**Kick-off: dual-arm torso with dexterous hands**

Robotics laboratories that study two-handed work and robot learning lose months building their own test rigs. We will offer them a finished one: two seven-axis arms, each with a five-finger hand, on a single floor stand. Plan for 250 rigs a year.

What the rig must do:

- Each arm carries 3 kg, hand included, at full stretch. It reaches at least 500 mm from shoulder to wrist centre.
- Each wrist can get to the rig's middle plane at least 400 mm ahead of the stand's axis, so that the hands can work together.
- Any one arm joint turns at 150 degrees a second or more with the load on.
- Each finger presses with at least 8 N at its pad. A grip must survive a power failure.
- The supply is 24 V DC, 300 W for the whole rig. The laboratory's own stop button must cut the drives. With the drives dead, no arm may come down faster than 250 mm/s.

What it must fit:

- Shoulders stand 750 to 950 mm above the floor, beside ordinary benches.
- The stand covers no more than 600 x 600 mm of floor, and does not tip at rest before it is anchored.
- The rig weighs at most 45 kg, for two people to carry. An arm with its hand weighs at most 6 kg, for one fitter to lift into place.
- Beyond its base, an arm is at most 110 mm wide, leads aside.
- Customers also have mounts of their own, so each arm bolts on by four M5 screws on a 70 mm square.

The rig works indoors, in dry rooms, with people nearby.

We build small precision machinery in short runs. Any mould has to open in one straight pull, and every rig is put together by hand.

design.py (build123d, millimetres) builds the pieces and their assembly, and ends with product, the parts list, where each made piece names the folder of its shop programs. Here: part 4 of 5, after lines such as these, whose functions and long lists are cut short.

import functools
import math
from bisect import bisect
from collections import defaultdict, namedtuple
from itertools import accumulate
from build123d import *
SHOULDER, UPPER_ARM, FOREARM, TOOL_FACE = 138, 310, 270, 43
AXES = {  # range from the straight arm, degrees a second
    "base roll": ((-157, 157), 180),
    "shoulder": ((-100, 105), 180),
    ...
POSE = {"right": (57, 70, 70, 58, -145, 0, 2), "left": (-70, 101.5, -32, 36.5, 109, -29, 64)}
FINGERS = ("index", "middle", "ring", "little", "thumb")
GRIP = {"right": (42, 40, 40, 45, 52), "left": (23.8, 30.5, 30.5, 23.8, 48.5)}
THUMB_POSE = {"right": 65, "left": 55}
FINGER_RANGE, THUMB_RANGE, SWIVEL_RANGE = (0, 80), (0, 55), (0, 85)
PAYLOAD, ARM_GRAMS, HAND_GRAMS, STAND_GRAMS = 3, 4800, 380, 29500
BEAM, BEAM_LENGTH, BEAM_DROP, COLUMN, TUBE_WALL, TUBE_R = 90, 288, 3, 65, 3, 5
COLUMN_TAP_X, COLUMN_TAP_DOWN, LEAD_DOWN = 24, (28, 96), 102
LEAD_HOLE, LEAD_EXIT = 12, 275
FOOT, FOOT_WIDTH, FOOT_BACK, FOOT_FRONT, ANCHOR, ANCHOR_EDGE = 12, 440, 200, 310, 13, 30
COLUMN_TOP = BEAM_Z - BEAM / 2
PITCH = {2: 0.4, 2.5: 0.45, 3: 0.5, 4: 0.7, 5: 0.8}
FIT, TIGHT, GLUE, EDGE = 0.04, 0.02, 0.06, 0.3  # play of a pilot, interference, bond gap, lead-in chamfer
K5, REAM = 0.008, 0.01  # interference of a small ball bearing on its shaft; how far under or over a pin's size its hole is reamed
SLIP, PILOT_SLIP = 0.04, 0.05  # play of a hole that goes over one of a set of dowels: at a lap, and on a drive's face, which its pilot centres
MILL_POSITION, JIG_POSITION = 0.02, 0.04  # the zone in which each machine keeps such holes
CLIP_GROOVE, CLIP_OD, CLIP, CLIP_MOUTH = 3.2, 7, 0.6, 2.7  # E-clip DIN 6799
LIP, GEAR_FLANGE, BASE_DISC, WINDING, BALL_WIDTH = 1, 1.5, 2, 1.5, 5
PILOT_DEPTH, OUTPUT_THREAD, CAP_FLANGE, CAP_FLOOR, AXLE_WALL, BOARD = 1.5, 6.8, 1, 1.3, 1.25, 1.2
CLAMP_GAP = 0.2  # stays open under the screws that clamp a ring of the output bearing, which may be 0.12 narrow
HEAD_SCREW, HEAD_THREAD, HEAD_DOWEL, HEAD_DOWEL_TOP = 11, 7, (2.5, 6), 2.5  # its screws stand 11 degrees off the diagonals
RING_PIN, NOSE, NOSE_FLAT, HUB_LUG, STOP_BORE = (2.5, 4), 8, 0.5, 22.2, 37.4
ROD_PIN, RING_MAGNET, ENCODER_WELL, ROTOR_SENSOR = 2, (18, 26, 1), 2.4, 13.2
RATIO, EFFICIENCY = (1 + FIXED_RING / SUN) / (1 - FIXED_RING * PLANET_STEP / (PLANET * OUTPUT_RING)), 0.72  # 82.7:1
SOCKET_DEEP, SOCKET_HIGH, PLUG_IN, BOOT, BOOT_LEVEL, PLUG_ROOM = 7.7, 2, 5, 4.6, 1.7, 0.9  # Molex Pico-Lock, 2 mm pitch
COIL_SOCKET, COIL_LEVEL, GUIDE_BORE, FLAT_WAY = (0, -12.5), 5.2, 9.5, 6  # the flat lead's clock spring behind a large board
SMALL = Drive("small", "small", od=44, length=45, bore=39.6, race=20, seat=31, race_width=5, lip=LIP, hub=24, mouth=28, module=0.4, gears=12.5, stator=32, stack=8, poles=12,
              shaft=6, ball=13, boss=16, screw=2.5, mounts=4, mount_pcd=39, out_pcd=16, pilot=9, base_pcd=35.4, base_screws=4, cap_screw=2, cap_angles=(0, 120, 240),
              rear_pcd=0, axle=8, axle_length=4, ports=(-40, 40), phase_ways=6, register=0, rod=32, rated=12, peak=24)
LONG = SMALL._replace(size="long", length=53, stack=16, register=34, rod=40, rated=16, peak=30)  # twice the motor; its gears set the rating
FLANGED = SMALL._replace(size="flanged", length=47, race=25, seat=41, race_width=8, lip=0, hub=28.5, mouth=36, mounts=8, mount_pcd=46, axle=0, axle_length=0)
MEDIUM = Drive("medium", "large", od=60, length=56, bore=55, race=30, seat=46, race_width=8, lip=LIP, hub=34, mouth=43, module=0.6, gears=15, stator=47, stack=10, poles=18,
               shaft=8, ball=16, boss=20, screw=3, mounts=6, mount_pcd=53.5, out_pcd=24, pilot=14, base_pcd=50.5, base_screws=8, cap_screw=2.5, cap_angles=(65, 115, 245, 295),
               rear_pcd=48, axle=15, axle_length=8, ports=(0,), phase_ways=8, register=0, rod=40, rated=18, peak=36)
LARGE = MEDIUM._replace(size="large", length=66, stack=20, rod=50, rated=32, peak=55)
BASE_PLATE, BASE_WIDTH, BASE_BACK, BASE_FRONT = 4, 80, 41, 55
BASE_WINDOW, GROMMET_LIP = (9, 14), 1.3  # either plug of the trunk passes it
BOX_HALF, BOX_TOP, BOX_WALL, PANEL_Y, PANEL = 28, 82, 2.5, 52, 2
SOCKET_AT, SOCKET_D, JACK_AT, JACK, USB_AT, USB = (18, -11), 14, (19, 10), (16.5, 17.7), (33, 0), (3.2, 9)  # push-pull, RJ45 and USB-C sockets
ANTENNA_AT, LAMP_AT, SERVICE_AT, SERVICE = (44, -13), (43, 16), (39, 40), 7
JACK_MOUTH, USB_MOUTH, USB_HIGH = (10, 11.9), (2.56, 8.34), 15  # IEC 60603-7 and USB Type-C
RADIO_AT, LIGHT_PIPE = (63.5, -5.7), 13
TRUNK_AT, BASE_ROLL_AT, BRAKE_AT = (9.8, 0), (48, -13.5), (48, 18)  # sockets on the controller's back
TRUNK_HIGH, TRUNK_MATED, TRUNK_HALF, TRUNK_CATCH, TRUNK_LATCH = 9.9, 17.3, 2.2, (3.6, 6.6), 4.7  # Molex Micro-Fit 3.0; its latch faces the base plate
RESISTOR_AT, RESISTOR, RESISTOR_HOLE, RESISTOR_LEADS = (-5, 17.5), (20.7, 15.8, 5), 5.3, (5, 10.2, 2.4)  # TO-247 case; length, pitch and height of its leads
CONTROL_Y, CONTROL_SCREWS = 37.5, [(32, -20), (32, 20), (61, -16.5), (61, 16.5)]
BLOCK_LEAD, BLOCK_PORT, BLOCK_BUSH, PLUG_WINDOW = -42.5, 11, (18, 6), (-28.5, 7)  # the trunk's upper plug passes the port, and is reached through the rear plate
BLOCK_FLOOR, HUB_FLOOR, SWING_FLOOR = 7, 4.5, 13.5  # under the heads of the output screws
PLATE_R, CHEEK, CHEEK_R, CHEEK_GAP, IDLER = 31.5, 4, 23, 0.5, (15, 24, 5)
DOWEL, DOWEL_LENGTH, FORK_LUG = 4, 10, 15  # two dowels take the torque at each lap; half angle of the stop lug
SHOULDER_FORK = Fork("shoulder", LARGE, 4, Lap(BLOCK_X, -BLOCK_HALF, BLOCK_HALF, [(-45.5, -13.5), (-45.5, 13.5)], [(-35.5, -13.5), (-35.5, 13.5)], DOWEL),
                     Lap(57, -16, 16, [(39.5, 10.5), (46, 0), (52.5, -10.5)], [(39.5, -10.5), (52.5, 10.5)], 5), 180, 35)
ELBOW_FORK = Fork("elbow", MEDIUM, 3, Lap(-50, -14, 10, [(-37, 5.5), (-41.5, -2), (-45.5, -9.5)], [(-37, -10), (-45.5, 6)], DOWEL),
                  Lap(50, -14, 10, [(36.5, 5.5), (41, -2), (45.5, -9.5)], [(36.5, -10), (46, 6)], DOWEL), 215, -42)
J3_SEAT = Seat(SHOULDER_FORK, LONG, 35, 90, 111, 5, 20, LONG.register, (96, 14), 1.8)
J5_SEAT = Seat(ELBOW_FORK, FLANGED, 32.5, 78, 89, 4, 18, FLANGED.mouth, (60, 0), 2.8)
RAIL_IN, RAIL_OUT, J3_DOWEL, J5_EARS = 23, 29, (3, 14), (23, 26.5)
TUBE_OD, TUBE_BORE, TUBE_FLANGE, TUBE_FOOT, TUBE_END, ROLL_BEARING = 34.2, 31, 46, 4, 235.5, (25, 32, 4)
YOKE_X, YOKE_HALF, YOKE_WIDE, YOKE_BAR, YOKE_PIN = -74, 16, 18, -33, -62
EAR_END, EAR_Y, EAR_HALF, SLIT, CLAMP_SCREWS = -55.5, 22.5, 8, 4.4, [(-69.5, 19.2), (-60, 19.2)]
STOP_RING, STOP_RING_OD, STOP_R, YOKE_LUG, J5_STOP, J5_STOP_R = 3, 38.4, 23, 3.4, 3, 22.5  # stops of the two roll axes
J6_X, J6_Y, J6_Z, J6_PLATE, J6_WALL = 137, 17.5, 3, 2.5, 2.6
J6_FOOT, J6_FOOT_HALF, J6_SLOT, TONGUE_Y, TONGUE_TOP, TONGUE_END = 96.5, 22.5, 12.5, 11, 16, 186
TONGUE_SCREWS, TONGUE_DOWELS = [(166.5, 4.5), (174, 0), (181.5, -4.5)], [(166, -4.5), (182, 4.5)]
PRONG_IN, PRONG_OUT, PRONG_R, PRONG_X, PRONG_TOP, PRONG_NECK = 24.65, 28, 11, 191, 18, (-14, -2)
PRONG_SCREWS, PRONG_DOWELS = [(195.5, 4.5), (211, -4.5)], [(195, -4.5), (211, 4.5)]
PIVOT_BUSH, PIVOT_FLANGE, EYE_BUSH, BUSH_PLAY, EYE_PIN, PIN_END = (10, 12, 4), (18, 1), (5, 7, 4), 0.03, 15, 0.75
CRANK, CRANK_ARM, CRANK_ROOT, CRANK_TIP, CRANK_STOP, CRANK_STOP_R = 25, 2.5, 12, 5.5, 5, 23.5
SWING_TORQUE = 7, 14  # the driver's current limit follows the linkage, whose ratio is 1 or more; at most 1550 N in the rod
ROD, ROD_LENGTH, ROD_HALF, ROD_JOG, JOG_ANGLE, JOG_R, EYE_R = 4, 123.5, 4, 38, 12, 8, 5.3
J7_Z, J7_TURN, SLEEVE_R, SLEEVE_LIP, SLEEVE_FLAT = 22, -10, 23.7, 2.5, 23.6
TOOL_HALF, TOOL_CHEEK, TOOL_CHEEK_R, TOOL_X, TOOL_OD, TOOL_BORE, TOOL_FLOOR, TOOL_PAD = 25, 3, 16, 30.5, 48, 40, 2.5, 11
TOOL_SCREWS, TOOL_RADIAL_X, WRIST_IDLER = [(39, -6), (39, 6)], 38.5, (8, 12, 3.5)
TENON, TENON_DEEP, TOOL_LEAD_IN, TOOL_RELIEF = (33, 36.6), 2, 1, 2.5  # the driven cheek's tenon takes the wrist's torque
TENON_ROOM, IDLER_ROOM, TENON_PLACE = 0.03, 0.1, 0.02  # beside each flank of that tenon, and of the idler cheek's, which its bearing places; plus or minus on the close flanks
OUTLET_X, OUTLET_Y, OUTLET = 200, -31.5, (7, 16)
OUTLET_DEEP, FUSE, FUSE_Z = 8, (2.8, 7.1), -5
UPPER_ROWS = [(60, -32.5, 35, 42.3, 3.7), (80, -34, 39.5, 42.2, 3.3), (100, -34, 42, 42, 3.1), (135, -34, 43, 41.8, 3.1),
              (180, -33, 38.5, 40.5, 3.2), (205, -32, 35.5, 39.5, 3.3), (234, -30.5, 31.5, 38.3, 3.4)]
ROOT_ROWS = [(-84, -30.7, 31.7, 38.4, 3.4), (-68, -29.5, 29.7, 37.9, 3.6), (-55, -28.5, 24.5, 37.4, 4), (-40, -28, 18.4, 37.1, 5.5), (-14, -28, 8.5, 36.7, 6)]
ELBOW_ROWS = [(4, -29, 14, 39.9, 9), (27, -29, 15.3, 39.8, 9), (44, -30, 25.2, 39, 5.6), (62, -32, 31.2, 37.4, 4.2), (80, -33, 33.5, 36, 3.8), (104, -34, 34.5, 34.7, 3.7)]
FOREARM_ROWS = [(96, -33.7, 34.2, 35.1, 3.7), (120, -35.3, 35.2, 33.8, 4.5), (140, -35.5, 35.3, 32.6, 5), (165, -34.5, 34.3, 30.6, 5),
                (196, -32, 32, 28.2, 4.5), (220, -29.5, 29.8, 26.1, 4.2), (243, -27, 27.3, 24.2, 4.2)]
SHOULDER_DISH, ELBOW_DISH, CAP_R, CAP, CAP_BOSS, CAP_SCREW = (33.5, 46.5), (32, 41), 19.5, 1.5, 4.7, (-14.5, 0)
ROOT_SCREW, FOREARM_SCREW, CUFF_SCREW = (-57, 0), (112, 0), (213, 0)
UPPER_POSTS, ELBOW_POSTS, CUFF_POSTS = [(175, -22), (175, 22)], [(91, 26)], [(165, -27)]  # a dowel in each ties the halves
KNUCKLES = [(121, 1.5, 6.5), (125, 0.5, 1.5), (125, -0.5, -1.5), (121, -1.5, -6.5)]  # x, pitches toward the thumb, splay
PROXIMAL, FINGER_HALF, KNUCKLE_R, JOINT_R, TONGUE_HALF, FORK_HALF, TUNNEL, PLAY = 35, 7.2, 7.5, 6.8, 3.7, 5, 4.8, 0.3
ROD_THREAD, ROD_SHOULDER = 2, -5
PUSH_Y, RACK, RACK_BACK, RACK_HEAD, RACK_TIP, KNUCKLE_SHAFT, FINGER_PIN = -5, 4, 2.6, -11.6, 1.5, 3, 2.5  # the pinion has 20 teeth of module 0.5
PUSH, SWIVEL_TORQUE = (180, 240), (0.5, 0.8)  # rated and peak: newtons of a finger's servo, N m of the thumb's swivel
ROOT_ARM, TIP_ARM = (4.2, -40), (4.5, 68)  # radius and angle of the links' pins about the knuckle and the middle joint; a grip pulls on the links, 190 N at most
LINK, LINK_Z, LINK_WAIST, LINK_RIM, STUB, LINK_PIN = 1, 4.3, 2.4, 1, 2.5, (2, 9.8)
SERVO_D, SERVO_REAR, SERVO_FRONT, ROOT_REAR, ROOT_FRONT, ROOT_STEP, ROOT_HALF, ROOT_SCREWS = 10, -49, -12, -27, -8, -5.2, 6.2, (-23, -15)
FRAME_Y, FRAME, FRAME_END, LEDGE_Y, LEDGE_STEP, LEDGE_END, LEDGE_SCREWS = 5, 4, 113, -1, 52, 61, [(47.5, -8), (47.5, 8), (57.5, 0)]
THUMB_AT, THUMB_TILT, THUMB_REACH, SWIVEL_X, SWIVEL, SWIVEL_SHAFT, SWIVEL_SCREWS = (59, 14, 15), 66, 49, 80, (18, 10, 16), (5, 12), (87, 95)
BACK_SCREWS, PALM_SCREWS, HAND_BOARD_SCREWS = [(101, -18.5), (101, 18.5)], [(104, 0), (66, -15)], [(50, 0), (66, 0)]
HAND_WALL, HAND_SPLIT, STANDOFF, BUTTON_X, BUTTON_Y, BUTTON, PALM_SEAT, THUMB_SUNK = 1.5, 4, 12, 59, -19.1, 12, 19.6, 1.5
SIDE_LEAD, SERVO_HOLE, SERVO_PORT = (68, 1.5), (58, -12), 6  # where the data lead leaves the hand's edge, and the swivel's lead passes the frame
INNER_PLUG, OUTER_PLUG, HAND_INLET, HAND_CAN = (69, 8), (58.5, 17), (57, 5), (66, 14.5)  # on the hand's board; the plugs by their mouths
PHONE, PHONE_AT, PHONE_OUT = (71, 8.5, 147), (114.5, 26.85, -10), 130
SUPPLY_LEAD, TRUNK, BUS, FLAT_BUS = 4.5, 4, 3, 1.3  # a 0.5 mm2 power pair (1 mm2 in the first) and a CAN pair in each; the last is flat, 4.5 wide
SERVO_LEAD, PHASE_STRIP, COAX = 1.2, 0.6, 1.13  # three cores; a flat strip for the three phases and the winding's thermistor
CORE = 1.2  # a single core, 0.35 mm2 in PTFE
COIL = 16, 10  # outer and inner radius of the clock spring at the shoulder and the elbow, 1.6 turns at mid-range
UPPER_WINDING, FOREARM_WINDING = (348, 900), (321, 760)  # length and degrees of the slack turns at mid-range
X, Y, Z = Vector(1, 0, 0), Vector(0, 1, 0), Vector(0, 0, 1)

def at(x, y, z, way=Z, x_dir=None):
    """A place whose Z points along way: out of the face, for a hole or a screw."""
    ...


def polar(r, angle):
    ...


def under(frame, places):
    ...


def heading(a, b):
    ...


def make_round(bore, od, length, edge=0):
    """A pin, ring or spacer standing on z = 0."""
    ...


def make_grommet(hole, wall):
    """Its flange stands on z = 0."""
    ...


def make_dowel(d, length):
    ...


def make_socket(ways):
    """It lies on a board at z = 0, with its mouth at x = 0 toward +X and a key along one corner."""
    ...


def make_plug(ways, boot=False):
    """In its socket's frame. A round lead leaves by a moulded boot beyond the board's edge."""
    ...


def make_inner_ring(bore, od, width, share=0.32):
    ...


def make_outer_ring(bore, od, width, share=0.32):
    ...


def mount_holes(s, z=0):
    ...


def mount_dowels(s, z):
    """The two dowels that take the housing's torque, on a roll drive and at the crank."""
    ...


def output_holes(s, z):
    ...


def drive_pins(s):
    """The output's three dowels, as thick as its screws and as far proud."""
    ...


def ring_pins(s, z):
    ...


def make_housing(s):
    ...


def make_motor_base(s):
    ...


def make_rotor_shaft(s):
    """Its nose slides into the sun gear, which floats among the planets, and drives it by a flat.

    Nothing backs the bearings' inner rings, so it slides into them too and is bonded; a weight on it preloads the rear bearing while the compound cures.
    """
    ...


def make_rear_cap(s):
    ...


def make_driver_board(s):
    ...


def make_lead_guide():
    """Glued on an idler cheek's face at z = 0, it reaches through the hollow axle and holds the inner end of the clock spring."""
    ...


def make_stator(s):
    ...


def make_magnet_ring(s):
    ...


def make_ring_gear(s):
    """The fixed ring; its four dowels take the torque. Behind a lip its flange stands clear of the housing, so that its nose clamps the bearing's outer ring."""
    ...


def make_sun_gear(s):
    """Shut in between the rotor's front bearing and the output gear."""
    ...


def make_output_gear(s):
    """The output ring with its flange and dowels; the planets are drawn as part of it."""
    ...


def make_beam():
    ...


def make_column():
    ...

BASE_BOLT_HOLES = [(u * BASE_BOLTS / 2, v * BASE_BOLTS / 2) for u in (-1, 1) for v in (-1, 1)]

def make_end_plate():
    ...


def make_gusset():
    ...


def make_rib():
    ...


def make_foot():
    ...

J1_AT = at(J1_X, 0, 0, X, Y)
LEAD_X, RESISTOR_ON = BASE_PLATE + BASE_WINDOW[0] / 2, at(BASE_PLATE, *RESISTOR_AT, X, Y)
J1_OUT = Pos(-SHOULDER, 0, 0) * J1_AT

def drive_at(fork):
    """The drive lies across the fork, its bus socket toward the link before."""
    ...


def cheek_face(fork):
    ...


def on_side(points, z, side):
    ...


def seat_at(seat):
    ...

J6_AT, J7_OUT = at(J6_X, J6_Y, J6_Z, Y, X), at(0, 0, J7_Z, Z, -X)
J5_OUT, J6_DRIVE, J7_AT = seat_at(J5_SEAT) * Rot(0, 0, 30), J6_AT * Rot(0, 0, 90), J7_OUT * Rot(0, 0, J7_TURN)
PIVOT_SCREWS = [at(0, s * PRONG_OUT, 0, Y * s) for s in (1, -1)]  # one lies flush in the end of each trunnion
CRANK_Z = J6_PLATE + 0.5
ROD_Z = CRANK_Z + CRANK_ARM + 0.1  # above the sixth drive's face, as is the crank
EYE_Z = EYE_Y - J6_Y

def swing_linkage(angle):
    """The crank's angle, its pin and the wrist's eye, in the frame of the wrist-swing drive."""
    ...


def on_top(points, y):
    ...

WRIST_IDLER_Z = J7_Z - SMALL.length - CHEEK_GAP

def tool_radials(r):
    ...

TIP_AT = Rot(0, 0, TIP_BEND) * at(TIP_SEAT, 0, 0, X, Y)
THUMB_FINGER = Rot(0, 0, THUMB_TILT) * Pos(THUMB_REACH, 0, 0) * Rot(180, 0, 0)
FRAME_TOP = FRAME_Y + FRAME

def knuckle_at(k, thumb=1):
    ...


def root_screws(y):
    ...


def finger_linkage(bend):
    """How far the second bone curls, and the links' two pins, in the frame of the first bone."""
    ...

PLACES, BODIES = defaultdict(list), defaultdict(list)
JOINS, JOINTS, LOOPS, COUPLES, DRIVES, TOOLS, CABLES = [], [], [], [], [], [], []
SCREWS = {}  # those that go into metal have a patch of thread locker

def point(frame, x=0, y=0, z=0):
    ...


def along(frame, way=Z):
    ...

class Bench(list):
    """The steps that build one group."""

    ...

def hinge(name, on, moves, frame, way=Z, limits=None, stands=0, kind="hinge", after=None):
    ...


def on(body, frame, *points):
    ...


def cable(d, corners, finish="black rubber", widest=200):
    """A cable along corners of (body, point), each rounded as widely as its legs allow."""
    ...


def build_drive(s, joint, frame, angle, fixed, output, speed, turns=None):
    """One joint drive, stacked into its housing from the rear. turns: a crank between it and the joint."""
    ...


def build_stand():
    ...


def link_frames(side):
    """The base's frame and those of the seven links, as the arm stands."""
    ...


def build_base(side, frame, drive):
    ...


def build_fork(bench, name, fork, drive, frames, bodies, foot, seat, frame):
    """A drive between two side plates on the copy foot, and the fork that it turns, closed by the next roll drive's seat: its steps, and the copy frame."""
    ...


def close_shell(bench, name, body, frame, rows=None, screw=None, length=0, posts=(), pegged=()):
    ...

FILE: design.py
def build_arm(order, side):
    f, q = link_frames(side), POSE[side]
    joints = [f"{side} {axis}" for axis in AXES]
    b = ["stand", *(f"{side} {link}" for link in ("shoulder bracket", "upper arm", "elbow yoke", "elbow fork", "forearm", "wrist", "palm"))]
    crank, rod, (turn, pin, eye), swing = f"{side} crank", f"{side} push rod", swing_linkage(q[5]), f[5] * J6_AT
    for k, (way, (limits, _)) in enumerate(zip((X, Z, X, Z, X, Y, Z), AXES.values())):
        hinge(joints[k], b[k], b[k + 1], f[k + 1], way, limits, q[k])
    hinge(crank, b[5], crank, swing)
    hinge(rod, crank, rod, swing * Pos(*pin))
    LOOPS.append({"between": [rod, b[6]], "at": point(swing, *eye), "axis": along(swing)})
    mounts = [(LARGE, J1_AT, q[0]), (LARGE, drive_at(SHOULDER_FORK), q[1]), (LONG, seat_at(J3_SEAT), q[2]), (MEDIUM, drive_at(ELBOW_FORK), q[3]),
              (FLANGED, seat_at(J5_SEAT), q[4] + 30), (FLANGED, J6_DRIVE, turn - 90), (SMALL, J7_AT, q[6] - J7_TURN)]
    drives = [build_drive(s, joints[k], f[k] * mount, angle, b[k], crank if k == 5 else b[k + 1], speed, crank if k == 5 else None)
              for k, ((s, mount, angle), (_, speed)) in enumerate(zip(mounts, AXES.values()))]
    sideways = lambda seat: [-X * seat.entry, Y * 50]

    order.fit(f"{side} base", build_base(side, f[0], drives[0]), f[0], X, 30)
    order.screws("ISO4762 M5x10", "stand", [f[0] * at(BASE_PLATE, y, z, X) for y, z in BASE_BOLT_HOLES])
    inlet = f[0] * at(SOCKET_AT[0], PANEL_Y + PANEL, SOCKET_AT[1], Y)
    order.put("Power plug", "stand", inlet, travel=12, join=[(last("Power socket"), "press")])  # it latches, and lets go by its sleeve
    block = order.put("Shoulder block", b[1], f[1], X)
    order.screws("ISO4762 M3x12", b[1], under(f[1] * J1_OUT, output_holes(LARGE, BLOCK_FLOOR - LIP)))

    upper, fixed, turning = Bench(), f[2] * seat_at(J3_SEAT), f[3] * Pos(-UPPER_ARM, 0, 0) * seat_at(J3_SEAT)
    seat = upper.put("Upper-arm seat", b[2], f[2])
    upper.fit(f"{side} upper-arm drive", drives[2].steps, f[2], sideways(J3_SEAT))
    upper.dowels(J3_DOWEL[0], b[2], under(fixed, mount_dowels(LONG, J3_SEAT.plate + TUBE_FOOT)), seat, J3_DOWEL[1])
    shaft = upper.put("Roll shaft", b[3], turning)
    upper.screws("ISO4762 M2.5x10", b[3], under(turning, output_holes(SMALL, HUB_FLOOR - LIP)))
    tube = upper.put("Upper-arm tube", b[2], fixed, travel=165)
    upper.screws("ISO4762 M2.5x14", b[2], under(fixed, mount_holes(LONG, J3_SEAT.plate + TUBE_FOOT)))
    upper.bearing("Roll bearing", b[3], b[2], fixed * Pos(0, 0, TUBE_END - J3_SEAT.face - ROLL_BEARING[2]), travel=45, on=shaft, within=tube)
    upper.put("Stop ring", b[2], f[2] * at(TUBE_END - STOP_RING, 0, 0, X, Z), travel=40, join=[(tube, "glue")])
    build_fork(order, joints[1], SHOULDER_FORK, drives[1], f[1:3], b[1:3], block, upper, seat)
    order.put("Cable bush", b[1], f[1] * at(BLOCK_LEAD, -BLOCK_BUSH[0], 0, -Y), travel=18, join=[(block, "press")])
    order.plug("Flat lead plug 4-way", b[2], drives[2].sockets[0], [X * 50])
    order.plug("Round lead plug", b[2], drives[2].sockets[1])
    yoke = order.put("Elbow yoke", b[3], f[3], X, 35, [(shaft, "clamp")])
    order.put("Yoke pin", b[3], f[3] * Pos(YOKE_PIN, 0, 0.5 - YOKE_WIDE), travel=40, join=[(yoke, "press")])
    order.screws("ISO4762 M3x16", b[3], under(f[3], on_side(CLAMP_SCREWS, EAR_HALF, 1)))

    elbow = Bench()
    seat = elbow.put("Forearm seat", b[4], f[4])
    elbow.fit(f"{side} forearm drive", drives[4].steps, f[4], sideways(J5_SEAT))
    elbow.screws("ISO10642 M2.5x10", b[4], under(f[4] * seat_at(J5_SEAT), mount_holes(FLANGED, J5_SEAT.plate)))
    build_fork(order, joints[3], ELBOW_FORK, drives[3], f[3:5], b[3:5], yoke, elbow, seat)
    order.plug("Flat lead plug 4-way", b[4], drives[4].sockets[1])
    order.plug("Round lead plug", b[4], drives[4].sockets[0])

    order.put("Swing seat", b[5], f[5], X)
    order.screws("ISO4762 M2.5x20", b[5], under(f[5] * J5_OUT, output_holes(FLANGED, SWING_FLOOR)))
    order.fit(f"{side} wrist-swing drive", drives[5].steps, f[5], -Y, 40)
    order.screws("ISO10642 M2.5x8", b[5], under(swing, mount_holes(FLANGED, J6_PLATE)))
    for socket in drives[5].sockets[:2]:
        order.plug("Round lead plug", b[5], socket)
    order.put("Crank", crank, swing * Rot(0, 0, turn))
    order.screws("ISO10642 M2.5x12", crank, under(swing * Rot(0, 0, turn), output_holes(FLANGED, CRANK_Z + CRANK_ARM)))

    wrist, fork, idler, prong, link = Bench(), Bench(), Bench(), Bench(), Bench()
    body = wrist.put("Wrist body", b[6], f[6])
    wrist.fit(f"{side} wrist-bend drive", drives[6].steps, f[6], -Z, 55)
    wrist.screws("ISO10642 M2.5x8", b[6], under(f[6] * J7_AT, mount_holes(SMALL, SLEEVE_LIP)))
    wrist.screws("ISO10642 M3x5", b[6], under(f[6], PIVOT_SCREWS))
    wrist.plug("Flat lead plug 4-way", b[6], drives[6].sockets[1])
    wrist.put("Eye pin", b[6], swing * Pos(*eye, EYE_Z), travel=12, join=[(body, "press")])
    for bench, piece, s in ((fork, "Forearm beam", -1), (prong, "Wrist prong", 1)):
        seat = bench.put(piece, b[5], f[5])
        bench.put("Pivot bush", b[5], f[5] * at(FOREARM, s * PRONG_IN, 0, Y * s), -Z, 8, [(seat, "press")])
    fork.dowels(DOWEL, b[5], under(f[5], on_top(TONGUE_DOWELS + PRONG_DOWELS, TONGUE_TOP)), last("Forearm beam"))
    order.fit(f"{side} forearm beam", fork, f[5], -Y, 30)
    order.screws("ISO10642 M3x12", b[5], under(f[5], on_top(TONGUE_SCREWS, TONGUE_TOP)))
    order.fit(f"{side} wrist", wrist, f[5], Y, 60)
    order.fit(f"{side} prong", prong, f[5], Y, 25)
    order.screws("ISO10642 M3x12", b[5], under(f[5], on_top(PRONG_SCREWS, PRONG_TOP)))
    bar = link.put("Push rod", rod, swing * Pos(*pin) * Rot(0, 0, heading(pin, eye)))
    for uv, z in ((pin, ROD_Z), (eye, EYE_Z)):
        link.put("Eye bush", rod, swing * Pos(*uv, z), travel=8, join=[(bar, "press")])
    order.fit(f"{side} rod", link, f[5], Y, 25)
    for uv, z, owner, way in ((pin, ROD_Z, crank, 90), (eye, EYE_Z, b[6], 90)):
        order.put("E-clip", owner, swing * Pos(*uv, z + ROD + 0.075) * Rot(0, 0, way), -X, 8)
    order.put("Driven tool cheek", b[7], f[7], travel=15)
    order.screws("ISO10642 M2.5x12", b[7], under(f[7] * J7_OUT, output_holes(SMALL, TOOL_HALF + TOOL_CHEEK - J7_Z)))
    order.put("Tool seat", b[7], f[7], [-Z * (TENON_DEEP + 0.5), X * 20])
    cheek = idler.put("Idler tool cheek", b[7], f[7])
    idler.bearing("Wrist idler bearing", b[6], b[7], f[7] * Pos(0, 0, WRIST_IDLER_Z - WRIST_IDLER[2]), on=drives[6].cap, within=cheek, bonded=True)
    order.fit(f"{side} wrist idler", idler, f[7], -Z, 15)
    order.screws("ISO10642 M2.5x8", b[7], under(f[7], on_side(TOOL_SCREWS, TOOL_HALF + TOOL_CHEEK, 1) + on_side(TOOL_SCREWS, TOOL_HALF + TOOL_CHEEK, -1)))

    close_shell(order, "Elbow root shell", b[3], f[3], ROOT_ROWS, ROOT_SCREW, 20)
    halves = close_shell(order, "Upper-arm shell", b[2], f[2], UPPER_ROWS, J3_SEAT.screw, 14, UPPER_POSTS)
    close_shell(order, "Shoulder cover", b[2], f[2], pegged=halves)
    halves = close_shell(order, "Elbow shell", b[4], f[4], ELBOW_ROWS, J5_SEAT.screw, 10, ELBOW_POSTS)
    for s, half in zip((1, -1), halves):  # the elbow's caps stick on rings of adhesive foil
        order.screws("ISO10642 M2.5x6", b[2], under(f[2], on_side([CAP_SCREW], SHOULDER_DISH[1] - CAP - 0.8, s)))
        order.put("Shoulder cap", b[2], f[2] * at(0, 0, s * (SHOULDER_DISH[1] - CAP), Z * s), travel=10)
        order.screws("WOOD 2.5x8", b[2], under(f[2], on_side([(0, 0)], SHOULDER_DISH[1], s)))
        order.put("Elbow cap", b[4], f[4] * at(0, 0, s * (ELBOW_DISH[1] - CAP), Z * s), travel=10, join=[(half, "glue")])
    close_shell(order, "Forearm shell", b[5], f[5], FOREARM_ROWS, FOREARM_SCREW, 14)
    halves = close_shell(order, "Forearm cuff", b[5], f[5], FOREARM_ROWS, CUFF_SCREW, 20, CUFF_POSTS)
    port, tap = f[5] * at(OUTLET_X, OUTLET_Y, 0, -Y, X), Bench()
    outlet = tap.put("Tool outlet", b[5], port, join=[(halves[0], "glue")])
    tap.put("Tool fuse", b[5], port * Pos(0, FUSE_Z, -OUTLET_DEEP - FUSE[1]), -Z, 10, [(outlet, "solder")])  # between the bus and the outlet's plus pin
    order.fit(f"{side} outlet", tap, port, Z, 20)
    order.fit(f"{side} hand", build_hand(side, f[7], b[7]), f[7], X, 20)
    order.screws("ISO10642 M2.5x8", b[7], under(f[7], tool_radials(TOOL_OD / 2 - 0.2)))
    order.put("Tool plug", b[5], port, travel=10, join=[(outlet, "press")])  # held by its sprung contacts
    TOOLS.append({"on": last("Palm frame"), "at": point(f[7], 100, 25), "payload_kg": PAYLOAD - HAND_GRAMS / 1000})  # the hand counts toward the arm's payload
    wire_arm(side, f, b, drives)
    if side == "left":
        phone = order.put("Phone", "phone", f[7] * Pos(*PHONE_AT), travel=PHONE_OUT)
        hinge("phone", b[7], "phone", f[7] * Pos(*PHONE_AT), Z, (0, PHONE_OUT), kind="slide")
        JOINTS[-1] |= {"comes_out": True, "holds_by": [f"Fingertip-{len(FINGERS) + 1}", phone]}  # the thumb presses it onto the palm


def wire_arm(side, f, b, drives):
    """The bus runs from drive to drive: through a clock spring at the shoulder and at the elbow, and in slack turns round the two roll joints.

    The wrist's swing flexes the last lead in a narrow room, so that one is flat like the clock springs, and has a rolling loop in the cuff.
     The trunk goes in and comes out whole: its plugs pass the base's window and the block's port, and slit rubber grips it in both."""
    q, s, t = POSE[side], (-1 if side == "right" else 1), (1 if side == "right" else -1)
    link = lambda k, *points: on(b[k], f[k], *points)
    stand = lambda *points: on("stand", Location(), *((s * x, y, z) for x, y, z in points))

    def port(k, socket, reach, flat=False):
        """Straight out of a plug on drive k."""
        start, level = (3, SOCKET_HIGH / 2) if flat else (5, BOOT_LEVEL)
        return on(b[k], drives[k].sockets[socket][1], (start, 0, level), (start + reach, 0, level))

    def clock_spring(k, fork):
        """From behind the board of drive k in a loose spiral to the guide, out through the hollow axle, and over the bearing into the idler cheek's notch."""
        level, over, sunk = fork.drive.length / 2 + fork.drive.z_cap - COIL_LEVEL, -cheek_face(fork) - FLAT_BUS, CHEEK / 2 - cheek_face(fork)
        first, end = fork.port - 25, fork.notch + q[k] + 720 - 50
        count = round((end - first) / 45)
        spots = [(*polar((COIL[0] + (COIL[1] - COIL[0]) * n / count) / math.cos(math.radians(22.5)), first + (end - first) * n / count), level) for n in range(count + 1)]
        way = [(*polar(r, fork.notch), z) for r, z in ((9.2, level), (-4.3, level), (4.8, over), (IDLER[1] / 2 + 4, over), (IDLER[1] / 2 + 9.5, sunk), (PLATE_R + 4, sunk))]
        return port(k, -1, 2, True) + on(b[k], f[k], *spots[:count // 2 + 1]) + on(b[k + 1], f[k], *spots[count // 2 + 1:]) + link(k + 1, *way)

    def winding(k, size, start, end, first, ends):
        """Slack turns from link k to the next, as corners in link k's frame; ends: the radii at which they are held."""
        angle = size[1] + q[k]
        count, r = round(angle / 55), size[0] / math.radians(angle)
        radii = [ends[0], *[r / math.cos(math.radians(angle / count / 2))] * (count - 1), ends[1]]
        spots = [(start + (end - start) * n / count, *polar(wide, first + angle * n / count)) for n, wide in enumerate(radii)]
        return on(b[k], f[k], *spots[:count // 2 + 1]) + on(b[k + 1], f[k], *spots[count // 2 + 1:])

    tail, hole = (SOCKET_AT[0], PANEL_Y + PANEL + 38, SOCKET_AT[1]), COLUMN_TOP - LEAD_DOWN
    away = lambda x, y: stand((x, y, LEAD_EXIT + y), (x, 70, LEAD_EXIT + y), (x, 95 + y, FOOT + 40), (x, 130, FOOT + 3), (x, FOOT_BACK - 5, FOOT + 3))
    cable(SUPPLY_LEAD, link(0, tail, (tail[0], tail[1] + 35, tail[2])) + stand((90, 0, hole + 12), (52, -1.5, hole), (20, -1.5, hole), (4, -1.5, hole - 9), (4, -1.5, hole - 40)) + away(4, -1.5))
    cable(1.5, link(0, (tail[0] - 3, tail[1], tail[2]), (tail[0] - 6, tail[1] + 19, tail[2]), (tail[0] - 30, tail[1] + 12, tail[2]))
          + stand((125, 12, COLUMN_TOP - 22), (70, 12, COLUMN_TOP - 35), (44, 3, hole + 1), (14, 3, hole + 1), (7.2, 0.5, hole - 60)) + away(7.2, 0.5), "red rubber")
    cable(COAX, link(0, (ANTENNA_AT[0], PANEL_Y + PANEL - 6, ANTENNA_AT[1]), *((x, CONTROL_Y + y, z) for (x, z), y in ((ANTENNA_AT, 5), (RADIO_AT, 5.5), (RADIO_AT, BOARD)))))
    gap, (x, z) = CONTROL_Y - SOCKET_HIGH / 2, BASE_ROLL_AT
    cable(FLAT_BUS, port(0, 0, gap - 0.2 - LARGE.board / 2 - 1.2, True) + link(0, (40, gap - 0.2, -3.5), (x + 9.5, gap - 0.2, -3.5), (x + 9.5, gap, z), (x + 3, gap, z)), widest=3.2 * FLAT_BUS)
    (x, z), (reach, pitch, level) = BRAKE_AT, RESISTOR_LEADS
    for k in (-1, 1):
        tip, beside = RESISTOR[0] - RESISTOR_HOLE + reach, TRUNK_AT[0] + k
        cable(CORE, on(b[0], f[0] * RESISTOR_ON, (tip, k * pitch / 2, level), (tip + 2.4, k * pitch / 2, level))
              + link(0, (beside, 27, 10), (beside, 34.3, 10), (22, 34.3, 15 + k), (x - 12, 34.3, z + k), (x - 6.5, gap, z + k), (x - 3, gap, z + k)), widest=3.2 * CORE)
    under_drive = (TRUNK_AT[0], CONTROL_Y - TRUNK_MATED, -3), *((LEAD_X, y, z) for y, z in ((7, -11), (-7, -11), (-20, 0), (-36, 0), (-62, 0)))
    cable(TRUNK, link(0, *under_drive, (40, -88, -t * 12), (85, -72, -t * 35)) + link(1, (BLOCK_LEAD, -62, 0), (BLOCK_LEAD, 0, 0)) + port(1, 0, -BLOCK_LEAD - LARGE.board / 2 - 3.2)[::-1])
    cable(FLAT_BUS, clock_spring(1, SHOULDER_FORK) + link(2, (42, 23, -19)) + port(2, 0, 7, True)[::-1])
    cable(BUS, port(2, 1, 9.5) + link(2, (73, 26.2, 18.3), (98, 26, 18), (121, 26.5, 0), (178, 28.5, 0)) + winding(2, UPPER_WINDING, 194, 225, 10, (26, 25))
          + link(3, (-69, -26, 0), (-52, -21.5, -12)) + port(3, 0, 9.3)[::-1], widest=23)
    cable(FLAT_BUS, clock_spring(3, ELBOW_FORK) + link(4, (32, -22, -18)) + port(4, 1, 7, True)[::-1])
    cable(BUS, port(4, 0, 9.2) + link(4, (60, -25.5, 19.2), (76, -26.5, 0)) + winding(4, FOREARM_WINDING, 98, 104, 180, (27.5, 27)) + port(5, 1, 9.2)[::-1])
    cable(BUS, port(5, 0, 9.2) + link(5, (170, -17, -17), (184, -12, 0), (OUTLET_X, -11, 0), (OUTLET_X, OUTLET_Y + OUTLET_DEEP, 0)))
    x, back = OUTLET_X + 2.5, OUTLET_Y + OUTLET_DEEP  # the plus core goes on from a tag on the outlet's back to the fuse
    cable(CORE, link(5, (x, back, 2.5), (x, back + 12, 2.5), (OUTLET_X, back + 12, FUSE_Z), (OUTLET_X, back + FUSE[1], FUSE_Z)))
    rolling_loop = (OUTLET_X - 3, back + FLAT_BUS / 2, 4), (192, -19, 19), (208, -13.5, 19), (208, -13.5, -16), (228, -15, -14)
    cable(FLAT_BUS, link(5, *rolling_loop) + port(6, 1, 10, True)[::-1], widest=8 * FLAT_BUS)
    slack = {"right": [(OUTLET_X, -53, 3), (167, -56, 3), (169, -78, 4), (240, -77, 8)], "left": [(OUTLET_X, -84, 3), (240, -84, 8)]}
    cable(BUS, link(5, (OUTLET_X, OUTLET_Y - 9, 3), *slack[side], (264, -45, 8))
          + link(7, (36, -48, 0), (39.5, -36, 0), (39.5, -10.8, 0), (51.5, -9.8, 2), (HAND_INLET[0], FRAME_TOP - STANDOFF - BOARD - BUS / 2, HAND_INLET[1])))
    droop = {"right": [(290, 32, -60), (215, 72, -45), (172, 84, -32), (165, 20, -50), (192, -45, -38)], "left": [(256, 58, 34), (236, 48, 5), (225, 42, -35), (215, -40, -42)]}
    cable(BUS, link(7, (HAND_CAN[0], FRAME_TOP - STANDOFF + BUS / 2, -t * HAND_CAN[1]), *((*SIDE_LEAD, -t * z) for z in (25, 36, 56))) + link(5, *droop[side], (OUTLET_X + 3, -82, -14), (OUTLET_X, -62, -3), (OUTLET_X, OUTLET_Y - 9, -3)))


def last(piece):
    return f"{piece}-{len(PLACES[piece])}"


def build_finger(name, frame, bend, palm, limits, after):
    """The actuator's rack turns the first bone by its pinion; a pair of links, which cross from the root to the second bone, curl that with it."""
    finger, actuator, (rod, first, second, links) = Bench(), Bench(), (f"{name} {part}" for part in ("rod", "first bone", "second bone", "links"))
    stroke, (curl, stub, pin) = math.radians(-PUSH_Y), finger_linkage(bend)
    bone, slide = frame * Rot(0, 0, bend), frame * Pos(stroke * bend, PUSH_Y, 0)
    tip, bar = bone * Pos(PROXIMAL, 0, 0) * Rot(0, 0, curl), bone * Pos(*stub) * Rot(0, 0, heading(stub, pin))

    root = finger.put("Finger root", palm, frame)
    case = actuator.put("Finger actuator case", palm, frame, join=[(root, "glue")])
    ram = actuator.put("Finger actuator rod", rod, slide, together=True)
    rack = actuator.put("Finger rack", rod, slide, X, 10)
    finger.fit(f"{name} actuator", actuator, frame, -X, 45)
    pinion = finger.put("Finger pinion", first, bone, Vector(*polar(1, -bend), 0), 14)
    for side in (1, -1):
        finger.put("Finger link", links, bar * Pos(0, 0, side * LINK_Z - LINK / 2), Z * side, 6)
    hub = finger.put("First finger bone", first, bone, Vector(*polar(1, heading(stub, pin)), 0), 50, [(pinion, "glue")])
    finger.put("Knuckle shaft", first, bone, travel=16, join=[(hub, "press"), (pinion, "press")])
    end = finger.put("Second finger bone", second, tip, X, 20)
    finger.put("Finger pin", second, tip * Pos(0, 0, -7), travel=16, join=[(end, "press")])
    finger.put("Link pin", second, tip * Pos(*polar(*TIP_ARM), -LINK_PIN[1] / 2), travel=14, join=[(end, "press")])
    finger.put("Fingertip", second, tip * TIP_AT, travel=15, join=[(end, "glue")])

    hinge(name, palm, first, frame, Z, limits, bend, after=after)
    hinge(second, first, second, tip)
    hinge(links, palm, links, bar)
    hinge(rod, palm, rod, slide, X, kind="slide")
    LOOPS.append({"between": [links, second], "at": point(bone, *pin), "axis": along(bone)})
    COUPLES.append({"follows": rod, "drive": name, "ratio": round(stroke, 5), "between": [rack, pinion], "unit": True})
    rated, peak = (round(-PUSH_Y * newtons / 1000, 2) for newtons in PUSH)
    DRIVES.append({"joint": name, "by": [case, ram], "rated": rated, "peak": peak, "speed": 120, "brake": False})
    return finger

def build_hand(side, frame, palm):
    hand, plate, thumb, t, grip = Bench(), Bench(), Bench(), (1 if side == "right" else -1), GRIP[side]
    on_palm = lambda points, y, way=Y: [frame * at(x, y, t * z, way) for x, z in points]
    # a digit has its whole range once the hand is empty and the digits that oppose it are open
    empty = {"phone": PHONE_OUT} if side == "left" else {}
    thumb_open = empty | {f"{side} thumb": -grip[4], f"{side} thumb swivel": -THUMB_POSE[side]}
    fingers_open = empty | {f"{side} {name} finger": -bend for name, bend in zip(FINGERS[:2], grip)}
    hand.put("Hand coupling", palm, frame)
    sheet = plate.put("Palm frame", palm, frame * Pos(0, FRAME_Y + FRAME / 2, 0) * Rot(90 - 90 * t, 0, 0) * Pos(0, -FRAME_Y - FRAME / 2, 0))
    for place in on_palm(HAND_BOARD_SCREWS, FRAME_TOP, -Y):
        plate.put("Standoff", palm, place, -Z, 12, [(sheet, "press")])
    plate.put("Small grommet", palm, on_palm([SERVO_HOLE], FRAME_TOP)[0], travel=8, join=[(sheet, "press")])
    hand.fit(f"{side} palm frame", plate, frame, Y, 20)
    hand.screws("ISO4762 M2.5x8", palm, on_palm(LEDGE_SCREWS, FRAME_TOP))
    hand.put("Hand board", palm, frame * at(0, FRAME_TOP - STANDOFF, 0, -Y, X), travel=25)
    hand.screws("ISO4762 M2.5x5", palm, on_palm(HAND_BOARD_SCREWS, FRAME_TOP - STANDOFF - BOARD, -Y))

    axis, base = frame * Pos(THUMB_AT[0], THUMB_AT[1], t * THUMB_AT[2]), f"{side} thumb base"
    swung = axis * Rot(t * (90 - THUMB_POSE[side]), 0, 0)
    shroud = thumb.put("Thumb base", base, swung * THUMB_FINGER)
    case = thumb.put("Swivel servo case", palm, axis * Pos(SWIVEL_X - THUMB_AT[0], 0, 0), X, SWIVEL_SHAFT[1] + 2)
    shaft = thumb.put("Swivel servo shaft", base, swung * Pos(SWIVEL_X - THUMB_AT[0], 0, 0), join=[(shroud, "glue")], together=True)
    thumb.fit(f"{side} thumb bones", build_finger(f"{side} thumb", swung * THUMB_FINGER, grip[4], base, THUMB_RANGE, fingers_open), swung * THUMB_FINGER, X, 48)
    thumb.screws("ISO4762 M2x6", base, under(swung * THUMB_FINGER, root_screws(FRAME_TOP - THUMB_SUNK)))
    hand.fit(f"{side} thumb", thumb, frame, Y, 30)
    hand.screws("ISO4762 M2.5x8", palm, on_palm([(x, THUMB_AT[2]) for x in SWIVEL_SCREWS], FRAME_Y, -Y))
    hinge(f"{side} thumb swivel", palm, base, axis, X * -t, SWIVEL_RANGE, THUMB_POSE[side], after=fingers_open)
    DRIVES.append({"joint": f"{side} thumb swivel", "by": [case, shaft], "rated": SWIVEL_TORQUE[0], "peak": SWIVEL_TORQUE[1], "speed": 120, "brake": False})

    for k, name in enumerate(FINGERS[:4]):
        root = frame * knuckle_at(k, t)
        hand.fit(f"{side} {name} finger", build_finger(f"{side} {name} finger", root, grip[k], palm, FINGER_RANGE, thumb_open), root, X, 55)
        hand.screws("ISO4762 M2x8", palm, under(root, root_screws(FRAME_TOP)))
    back = hand.put("Hand back", palm, frame, -Y)
    hand.screws("TAPPING 2.2x9.5", palm, on_palm(BACK_SCREWS, FRAME_TOP))
    hand.put("Hand button", palm, frame * at(BUTTON_X, BUTTON_Y, 0, -Y), travel=10, join=[(back, "glue")])
    hand.put(f"{side.title()} palm shell", palm, frame, [Y * 4.5, Vector(0, 1.5, -t * 3), Vector(6, 12, 0), Z * -t * 80])
    hand.screws("ISO4762 M2x12", palm, on_palm(PALM_SCREWS, PALM_SEAT - 1))

    face, within = FRAME_TOP - STANDOFF, lambda *points: on(palm, frame, *((x, y, t * z) for x, y, z in points))
    level, upright = face - BOARD - 1.5, face + 6.3  # of the wires in the board's lying and standing plugs
    for k in range(4):
        (x, z), way, outer = OUTER_PLUG if k in (0, 3) else INNER_PLUG, math.copysign(1, KNUCKLES[k][1]), k in (0, 3)
        plug = [(x, level, way * (z + 6)), (x, level, way * (z + 1))] if outer else [(x + 1, level, way * z)]
        cable(SERVO_LEAD, on(palm, frame * knuckle_at(k, t), (SERVO_REAR, PUSH_Y, 0), (SERVO_REAR - 3, PUSH_Y, 0)) + within(*plug))
    cable(SERVO_LEAD, on(base, swung * THUMB_FINGER, (SERVO_REAR, PUSH_Y, 0), (SERVO_REAR - 4.5, PUSH_Y, 0)) + within((SERVO_HOLE[0], upright, -SERVO_HOLE[1])))
    cable(SERVO_LEAD, within((88, THUMB_AT[1], THUMB_AT[2] - SWIVEL[2] / 2), (88, THUMB_AT[1], 0), *((SERVO_HOLE[0], y, SERVO_HOLE[1]) for y in (THUMB_AT[1] + 1, FRAME_TOP, upright))))
    cable(SERVO_LEAD, on(palm, frame, (BUTTON_X, BUTTON_Y + 5, -4), (BUTTON_X, face - BOARD, -5)))
    return hand


def build_robot():
    order = build_stand()
    for side in POSE:
        build_arm(order, side)
    return order


def copies(piece, part):
    return [place * part for place in PLACES[piece]]


# ================================================================ pieces: what they are made of, and what is bought
ALLOY, STRONG_ALLOY, STEEL, SHELL_PLASTIC, NYLON = "aluminium 6061-T6", "aluminium 7075-T6", "mild steel S235", "PC-ABS", "PA12"
ANODISED, BLACK, SILVER, GREY = "#1d1d20 anodised", "#242426 plastic", "#c4c6ca paint", "#8b8e93 paint"
SIZES, FAMILIES, HALVES = (SMALL, LONG, MEDIUM, LARGE), (SMALL, LARGE), ("drive side", "idler side")


def made(material, finish, *names):
    return {name: {"folder": name.lower().replace(" ", "_").replace("-", "_"), "material": material, "finish": finish} for name in names}


def bought(name, grams, finish="steel", material="steel", **more):
    return {"bought": name, "grams": grams, "finish": finish, "material": material, **more}


def thread(d, place, depth, male=False, pitch=None):
    return {"male": male, "d": d, "pitch": pitch or PITCH[d], "from": point(place), "to": point(place, 0, 0, -depth)}


def bearing(name, catalogue, grams=None):
    rings = (("inner", 0.35), ("outer", 0.65))
    return {f"{name} {ring} ring": bought(catalogue, round(share * grams, 1)) if grams else {"bought": catalogue} for ring, share in rings}


def drive_pieces():
    pieces = {}
    for s, stator, magnets in zip(SIZES, (30, 56, 90, 165), (16, 28, 36, 62)):
        size, motor = s.size.title(), f"frameless outer-rotor brushless motor {s.stator}x{s.stack}, 14 poles, 24 V, {s.rated / RATIO / EFFICIENCY:.2f} N m, with thermistor"
        pieces |= made(ALLOY, ANODISED, f"{size} drive housing") | made(ALLOY, "aluminium", f"{size} motor base") | made(STRONG_ALLOY, "aluminium", f"{size} rotor shaft")
        pieces |= {f"{size} stator": bought(motor, stator, "copper"), f"{size} magnet ring": bought(motor, magnets, "blackened steel"),
                   f"Encoder rod {ROD_PIN}x{s.rod}": {"bought": f"ISO2338 {ROD_PIN}x{s.rod}"}}
    pieces["Swing stator"] = bought(f"stator for the frameless motor {SMALL.stator}x{SMALL.stack}, 14 poles, wound for 4650 rpm at 24 V, "
                                    f"{SWING_TORQUE[0] / RATIO / EFFICIENCY:.2f} N m, with thermistor", 30, "copper")
    reducer = lambda s: f"two-ring planetary reducer {s.seat} mm, module {s.module}, case-hardened, {RATIO:.1f}:1"
    for s, sun in zip(FAMILIES, (3.5, 10)):
        family = s.family.title()
        pieces |= made("FR4", "green plastic", f"{family} driver board") | bearing(f"{family} rotor bearing", f"BEARING 68{s.shaft}") | {f"{family} sun gear": bought(reducer(s), sun)}
    for s, gears, ring, output, race in ((SMALL, SMALL, 23, 44, 15), (FLANGED, SMALL, 21, 61, 50), (LARGE, LARGE, 51, 110, 48)):
        front, threads = s.size.title(), [thread(s.screw, place, OUTPUT_THREAD) for place in output_holes(s, s.z_output)]
        pieces |= {f"{front} ring gear": bought(reducer(gears), ring, "blackened steel"), f"{front} output gear": bought(reducer(gears), output, threads=threads)}
        pieces |= bearing(f"{front} output bearing", f"sealed crossed roller bearing {s.race}x{s.seat}x{s.race_width}", race) | made(ALLOY, ANODISED, f"{front} rear cap")
    pieces |= made(ALLOY, ANODISED, "Flanged drive housing")
    for ways in (2, 4, 6, 8):
        pieces[f"Lead socket {ways}-way"] = bought(f"Molex Pico-Lock 2.0 header, {ways} poles, 6.5 A", ways / 16, BLACK, "plastic")
        pieces[f"Flat lead plug {ways}-way"] = bought(f"Molex Pico-Lock 2.0 plug, {ways} poles, 6.5 A", ways / 20, BLACK, "plastic")
    return pieces | {"Round lead plug": bought("Molex Pico-Lock 2.0 plug with a moulded boot, 4 poles, 6.5 A", 0.4, BLACK, "plastic")}


def all_pieces():
    shells = lambda *names: [f"{name} {half}" for name in names for half in HALVES]
    actuator = f"micro linear servo 12 V 0.5 A, 8 mm stroke, {PUSH[1]} N: coreless motor, planetary gearbox, lead screw, position sensor and serial-bus driver"
    swivel = f"micro worm-gear servo 12 V 0.5 A, {SWIVEL_TORQUE[1]} N m, with serial-bus driver"
    rack_set = "miniature hardened rack and pinion set, module 0.5, 20 teeth, 4 wide"
    rod_end = at(RACK_HEAD + ROD_SHOULDER, 0, 0, -X)
    swivel_threads = [thread(2.5, at(x - SWIVEL_X, -SWIVEL[1] / 2, 0, -Y), 5) for x in SWIVEL_SCREWS]
    return {
        **made(STEEL, GREY, "Foot", "Column", "Rib", "Beam", "Gusset", "End plate"),
        **drive_pieces(),
        **made(ALLOY, ANODISED, "Base plate", "Base tube", "Connector panel", "Shoulder block", "Upper-arm seat", "Upper-arm tube", "Roll shaft", "Elbow yoke",
               "Forearm seat", "Swing seat", "Wrist body", "Driven tool cheek", "Idler tool cheek", "Tool seat", "Hand coupling", "Elbow cap", "Stop ring",
               *(f"{fork} {part}" for fork in ("Shoulder", "Elbow") for part in ("front plate", "rear plate", "driven cheek", "idler cheek"))),
        **made(STRONG_ALLOY, ANODISED, "Forearm beam", "Wrist prong", "Finger root"),
        **made(SHELL_PLASTIC, BLACK, *shells("Upper-arm shell", "Elbow root shell", "Elbow shell", "Forearm shell")),
        **made(SHELL_PLASTIC, SILVER, *shells("Shoulder cover", "Forearm cuff")),
        **made(ALLOY, "#e4e5e8 anodised", "Shoulder cap"),
        **made(NYLON, "#1d1d20 paint", "Electronics cover"),
        **made(NYLON, BLACK, "Lead guide"),
        **made("stainless steel 304", "stainless steel", "Finger link"),
        **made(NYLON, SILVER, "Hand back", "First finger bone", "Second finger bone", "Thumb base"),
        **made(NYLON, GREY, "Right palm shell", "Left palm shell"),
        **made(STRONG_ALLOY, "aluminium", "Palm frame"),
        **made("alloy steel 42CrMo4", "blackened steel", "Push rod", "Crank"),
        **made("TPU", "#5a5d62 rubber", "Fingertip"),
        **made("FR4", "green plastic", "Controller board", "Hand board"),
        **bearing("Idler bearing", "sealed ball bearing 6802, 15x24x5", 7),
        **bearing("Roll bearing", "sealed ball bearing 6705, 25x32x4", 7),
        **bearing("Wrist idler bearing", "sealed ball bearing MR128, 8x12x3.5", 1),
        "Pivot bush": bought("flanged wrapped steel bush lined with PTFE, {}x{}x{}".format(*PIVOT_BUSH), 2),
        "Eye bush": bought("wrapped steel bush lined with PTFE, {}x{}x{}".format(*EYE_BUSH), 0.5),
        "Eye pin": bought(f"hardened hinge pin {EYE_BUSH[0]}x{EYE_PIN}, grooved for an E-clip", 2.2), "E-clip": {"bought": f"DIN6799 {CLIP_GROOVE}"},
        # The rotor's ring has the motor's 14 poles: its field cancels on the axis (0.1 mT), where the output's sensor reads 49 mT of its own magnet.
        "Rotor encoder magnet": bought("14-pole encoder ring magnet {}x{}x{}".format(*RING_MAGNET), 2),
        "Output encoder magnet": bought("diametric ring magnet 2x5x2", 0.3),
        "Yoke pin": {"bought": f"ISO2338 {DOWEL}x35"},
        **{f"Dowel {d}x{length}": {"bought": f"ISO2338 {d}x{length}"} for d, length in ((4, DOWEL_LENGTH), (5, DOWEL_LENGTH), J3_DOWEL, HEAD_DOWEL)},
        "Finger pin": bought(f"centre-grooved pin ISO 8742, {FINGER_PIN}x14", 0.5),  # drawn plain
        "Link pin": bought("needle roller DIN 5402-3, {}x{}".format(*LINK_PIN), 0.24),
        "Knuckle shaft": bought(f"D-profile shaft {KNUCKLE_SHAFT}x14, knurled at one end", 0.7),
        "Finger rack": bought(rack_set, 1.2, threads=[thread(ROD_THREAD, rod_end, 4.5)]), "Finger pinion": bought(rack_set, 2.2),
        "Insert M3": {"bought": "INSERT M3x4"}, "Standoff": {"bought": f"STANDOFF M2.5x{STANDOFF}"},
        "Network socket": bought("upright RJ45 socket with magnetics, Bel V895-1001-AW", 4),
        "USB socket": bought(f"upright USB-C socket, 16 contacts, {USB_HIGH} high", 1),
        "Trunk socket": bought("Molex Micro-Fit 3.0 header 43650-0424, 4 poles, 8.5 A", 1, BLACK, "plastic"),
        "Trunk plug": bought("Molex Micro-Fit 3.0 plug, 4 poles, 8.5 A", 1, BLACK, "plastic"),
        "Power socket": bought("push-pull board socket, 6 poles: 24 V 10 A, CAN and the stop loop", 10, "chrome", "brass", threads=[thread(SOCKET_D, Pos(0, 0, 1.8), 1.8 + PANEL, True, 0.5)]),
        "Power socket nut": bought("ring nut M14x0.5", 1.2, "chrome", "brass", threads=[thread(SOCKET_D, Pos(0, 0, 1.8), 1.8, False, 0.5)]),
        "Power plug": bought("push-pull cable plug, 6 poles: 24 V 10 A, CAN and the stop loop", 22, "chrome", "brass"),
        "Antenna": bought("2.4 GHz stub antenna on an SMA bulkhead jack", 6, BLACK, "plastic", threads=[thread(6.35, Location(), 6, True, 0.706)]),
        "Antenna nut": bought("SMA nut 1/4-36", 0.5, "brass", "brass", threads=[thread(6.35, Pos(0, 0, 2), 2, False, 0.706)]),
        **{f"{name} grommet": bought(f"EPDM grommet for a {hole} mm hole", grams, "black rubber", "rubber")
           for name, hole, grams in (("Lead", LEAD_HOLE, 0.4), ("Exit", 2 * LEAD_HOLE, 1.5), ("Small", SERVO_PORT, 0.2))},
        "Split grommet": bought("slit EPDM slide-in grommet for a {}x{} notch and a {} mm lead".format(*BASE_WINDOW, TRUNK), 1, "black rubber", "rubber"),
        "Cable bush": bought(f"slit EPDM cable bush {TRUNK}x{BLOCK_PORT}x{BLOCK_BUSH[1]}", 0.6, "black rubber", "rubber"),
        "Brake resistor": bought("thick-film power resistor 6.8 ohm 100 W in TO-247, Vishay LTO 100", 3.5, BLACK, "ceramic"),
        "Tool fuse": bought("very fast axial fuse 2.5 A, Littelfuse PICO II 251", 0.3, "green plastic", "ceramic"),
        "Service plug": bought(f"blanking plug {SERVICE} mm", 0.1, BLACK, "plastic"),
        "Status lamp": bought("3 mm panel light pipe", 0.1, "green plastic", "plastic"),
        "Tool outlet": bought("XT30 (2+2) panel socket, 24 V 15 A and CAN", 2, BLACK, "plastic"),
        "Tool plug": bought("XT30 (2+2) plug, 24 V 15 A and CAN", 2, BLACK, "plastic"),
        "Finger actuator case": bought(actuator, 16, "blackened steel"), "Finger actuator rod": bought(actuator, 0.6, threads=[thread(ROD_THREAD, rod_end, 3.5, True)]),
        "Swivel servo case": bought(swivel, 15, "blackened steel", threads=swivel_threads), "Swivel servo shaft": bought(swivel, 2.3),
        "Hand button": bought("push button 12 mm", 1, "#9fb0b2 plastic", "plastic"),
        "Phone": bought("mobile phone", 175, "#6f7277 paint", "glass", prop=True),
        **{piece: {"bought": standard, "finish": "steel" if "M5" in standard else "blackened steel"} for piece, standard in SCREWS.items()},
    }


def dowel_set(places, d, position, size="H7"):
    return [{"at": point(place, z=-1), "d": round(d, 2), "size": size, "position": position} for place in places]


def tolerances():
    """The holes of each set of dowels are reamed in one set-up and gauged, so that any two pieces of a lot go together; so are the flanks of the wrist's tenon."""
    features = defaultdict(list)
    for s in (*SIZES, FLANGED):
        features[f"{s.size.title()} drive housing"] += dowel_set(ring_pins(s, s.z_shoulder), RING_PIN[0] + PILOT_SLIP, JIG_POSITION)
    for fork, foot, tail in ((SHOULDER_FORK, "Shoulder block", "Upper-arm seat"), (ELBOW_FORK, "Elbow yoke", "Forearm seat")):
        title = fork.axis.title()
        for side, plate, cheek in ((1, "front plate", "driven cheek"), (-1, "rear plate", "idler cheek")):
            for lap, face, below, above in ((fork.foot, fork.drive.length / 2, foot, plate), (fork.tail, cheek_face(fork) - CHEEK, tail, cheek)):
                features[below] += dowel_set(on_side(lap.dowels, face, side), lap.dowel - REAM, MILL_POSITION if below == "Shoulder block" else JIG_POSITION)
                features[f"{title} {above}"] += dowel_set(on_side(lap.dowels, face + 2, side), lap.dowel + SLIP, MILL_POSITION if above == "driven cheek" else JIG_POSITION)
    for piece, s, frame in (("Shoulder block", LARGE, J1_OUT), ("Shoulder driven cheek", LARGE, drive_at(SHOULDER_FORK)), ("Elbow driven cheek", MEDIUM, drive_at(ELBOW_FORK)),
                            ("Swing seat", FLANGED, J5_OUT), ("Driven tool cheek", SMALL, J7_OUT)):
        features[piece] += dowel_set(under(frame, drive_pins(s)), s.screw + PILOT_SLIP, MILL_POSITION)
    features["Crank"] += dowel_set(drive_pins(FLANGED), FLANGED.screw + PILOT_SLIP, JIG_POSITION, "H9")  # hardened after reaming
    for piece, places, d, position in (
            ("Roll shaft", drive_pins(SMALL), SMALL.screw + PILOT_SLIP, JIG_POSITION),
            ("Long drive housing", mount_dowels(LONG, 0), J3_DOWEL[0] + PILOT_SLIP, JIG_POSITION),
            ("Upper-arm seat", under(seat_at(J3_SEAT), mount_dowels(LONG, J3_SEAT.plate)), J3_DOWEL[0] - REAM, MILL_POSITION),
            ("Upper-arm tube", mount_dowels(LONG, J3_SEAT.plate + TUBE_FOOT), J3_DOWEL[0] + PILOT_SLIP, JIG_POSITION),
            ("Flanged drive housing", mount_dowels(FLANGED, -CLAMP_GAP), HEAD_DOWEL[0] - REAM, JIG_POSITION),
            ("Forearm seat", under(seat_at(J5_SEAT), mount_dowels(FLANGED, J5_SEAT.plate)), HEAD_DOWEL[0] + PILOT_SLIP, MILL_POSITION),
            ("Swing seat", under(J6_DRIVE, mount_dowels(FLANGED, J6_PLATE)), HEAD_DOWEL[0] + PILOT_SLIP, MILL_POSITION),
            ("Swing seat", on_top(TONGUE_DOWELS, TONGUE_TOP), DOWEL + SLIP, MILL_POSITION),
            ("Forearm beam", on_top(TONGUE_DOWELS + PRONG_DOWELS, TONGUE_Y), DOWEL - REAM, MILL_POSITION),
            ("Wrist prong", on_top(PRONG_DOWELS, PRONG_TOP), DOWEL + SLIP, MILL_POSITION)):
        features[piece] += dowel_set(places, d, position)
    for piece, room in (("Tool seat", 0), ("Driven tool cheek", TENON_ROOM)):
        features[piece] += [{"at": [round(x, 2), 0, TOOL_HALF - TENON_DEEP / 2], "place": TENON_PLACE} for x in (TENON[0] + room, TENON[1] - room)]
    return {piece: {"general": "ISO 2768-mK", "features": rows} for piece, rows in features.items()}


def arm_move(side, *angles):
    return {f"{side} {axis}": angle for axis, angle in zip(AXES, angles)}


def finger_move(*angles):
    return {f"right {name} finger": angle for name, angle in zip(FINGERS, angles)}


if __name__ == "__main__":
    order = build_robot()
    assembly = Compound(children=[
        *copies("Foot", make_foot()),  # Foot
        *copies("Column", make_column()),  # Column
        *copies("Rib", make_rib()),  # Rib
        *copies("Beam", make_beam()),  # Beam
        *copies("Gusset", make_gusset()),  # Gusset
        *copies("End plate", make_end_plate()),  # End plate
        *copies("Lead grommet", make_grommet(LEAD_HOLE, TUBE_WALL + 1)),  # Lead grommet
        *copies("Exit grommet", make_grommet(2 * LEAD_HOLE, TUBE_WALL + 1)),  # Exit grommet
        *copies("Large drive housing", make_housing(LARGE)),  # Large drive housing
        *copies("Large output bearing inner ring", make_inner_ring(LARGE.race, LARGE.seat, LARGE.race_width, 0.48)),  # Large output bearing inner ring
        *copies("Large output bearing outer ring", make_outer_ring(LARGE.race, LARGE.seat, LARGE.race_width, 0.48)),  # Large output bearing outer ring
        *copies("Large ring gear", make_ring_gear(LARGE)),  # Large ring gear
        *copies("Large output gear", make_output_gear(LARGE)),  # Large output gear
        *copies("Large sun gear", make_sun_gear(LARGE)),  # Large sun gear
        *copies("Encoder rod 2x50", make_dowel(ROD_PIN, LARGE.rod)),  # Encoder rod 2x50
        *copies("Large motor base", make_motor_base(LARGE)),  # Large motor base
        *copies("Large rotor bearing inner ring", make_inner_ring(LARGE.shaft, LARGE.ball, BALL_WIDTH)),  # Large rotor bearing inner ring
        *copies("Large rotor bearing outer ring", make_outer_ring(LARGE.shaft, LARGE.ball, BALL_WIDTH)),  # Large rotor bearing outer ring
        *copies("Large stator", make_stator(LARGE)),  # Large stator
        *copies("Large rotor shaft", make_rotor_shaft(LARGE)),  # Large rotor shaft
        *copies("Large magnet ring", make_magnet_ring(LARGE)),  # Large magnet ring
        *copies("Rotor encoder magnet", make_round(*RING_MAGNET)),  # Rotor encoder magnet
        *copies("Output encoder magnet", make_round(ROD_PIN + GLUE, 5, 2)),  # Output encoder magnet
        *copies("Large rear cap", make_rear_cap(LARGE)),  # Large rear cap
        *copies("Large driver board", make_driver_board(LARGE)),  # Large driver board
        *copies("Lead socket 2-way", make_socket(2)),  # Lead socket 2-way
        *copies("Lead socket 4-way", make_socket(4)),  # Lead socket 4-way
        *copies("Lead socket 6-way", make_socket(6)),  # Lead socket 6-way
        *copies("Lead socket 8-way", make_socket(8)),  # Lead socket 8-way
        *copies("Flat lead plug 2-way", make_plug(2)),  # Flat lead plug 2-way
        *copies("Flat lead plug 4-way", make_plug(4)),  # Flat lead plug 4-way
        *copies("Flat lead plug 6-way", make_plug(6)),  # Flat lead plug 6-way
        *copies("Flat lead plug 8-way", make_plug(8)),  # Flat lead plug 8-way
        *copies("Round lead plug", make_plug(4, boot=True)),  # Round lead plug
        *copies("Lead guide", make_lead_guide()),  # Lead guide
        *copies("Small drive housing", make_housing(SMALL)),  # Small drive housing
        *copies("Small output bearing inner ring", make_inner_ring(SMALL.race, SMALL.seat, SMALL.race_width, 0.48)),  # Small output bearing inner ring
        *copies("Small output bearing outer ring", make_outer_ring(SMALL.race, SMALL.seat, SMALL.race_width, 0.48)),  # Small output bearing outer ring
        *copies("Small ring gear", make_ring_gear(SMALL)),  # Small ring gear
        *copies("Small output gear", make_output_gear(SMALL)),  # Small output gear
        *copies("Small sun gear", make_sun_gear(SMALL)),  # Small sun gear
        *copies("Encoder rod 2x32", make_dowel(ROD_PIN, SMALL.rod)),  # Encoder rod 2x32
        *copies("Small motor base", make_motor_base(SMALL)),  # Small motor base
        *copies("Small rotor bearing inner ring", make_inner_ring(SMALL.shaft, SMALL.ball, BALL_WIDTH)),  # Small rotor bearing inner ring
        *copies("Small rotor bearing outer ring", make_outer_ring(SMALL.shaft, SMALL.ball, BALL_WIDTH)),  # Small rotor bearing outer ring
        *copies("Small stator", make_stator(SMALL)),  # Small stator
        *copies("Swing stator", make_stator(SMALL)),  # Swing stator
        *copies("Small rotor shaft", make_rotor_shaft(SMALL)),  # Small rotor shaft
        *copies("Small magnet ring", make_magnet_ring(SMALL)),  # Small magnet ring
        *copies("Small rear cap", make_rear_cap(SMALL)),  # Small rear cap
        *copies("Small driver board", make_driver_board(SMALL)),  # Small driver board
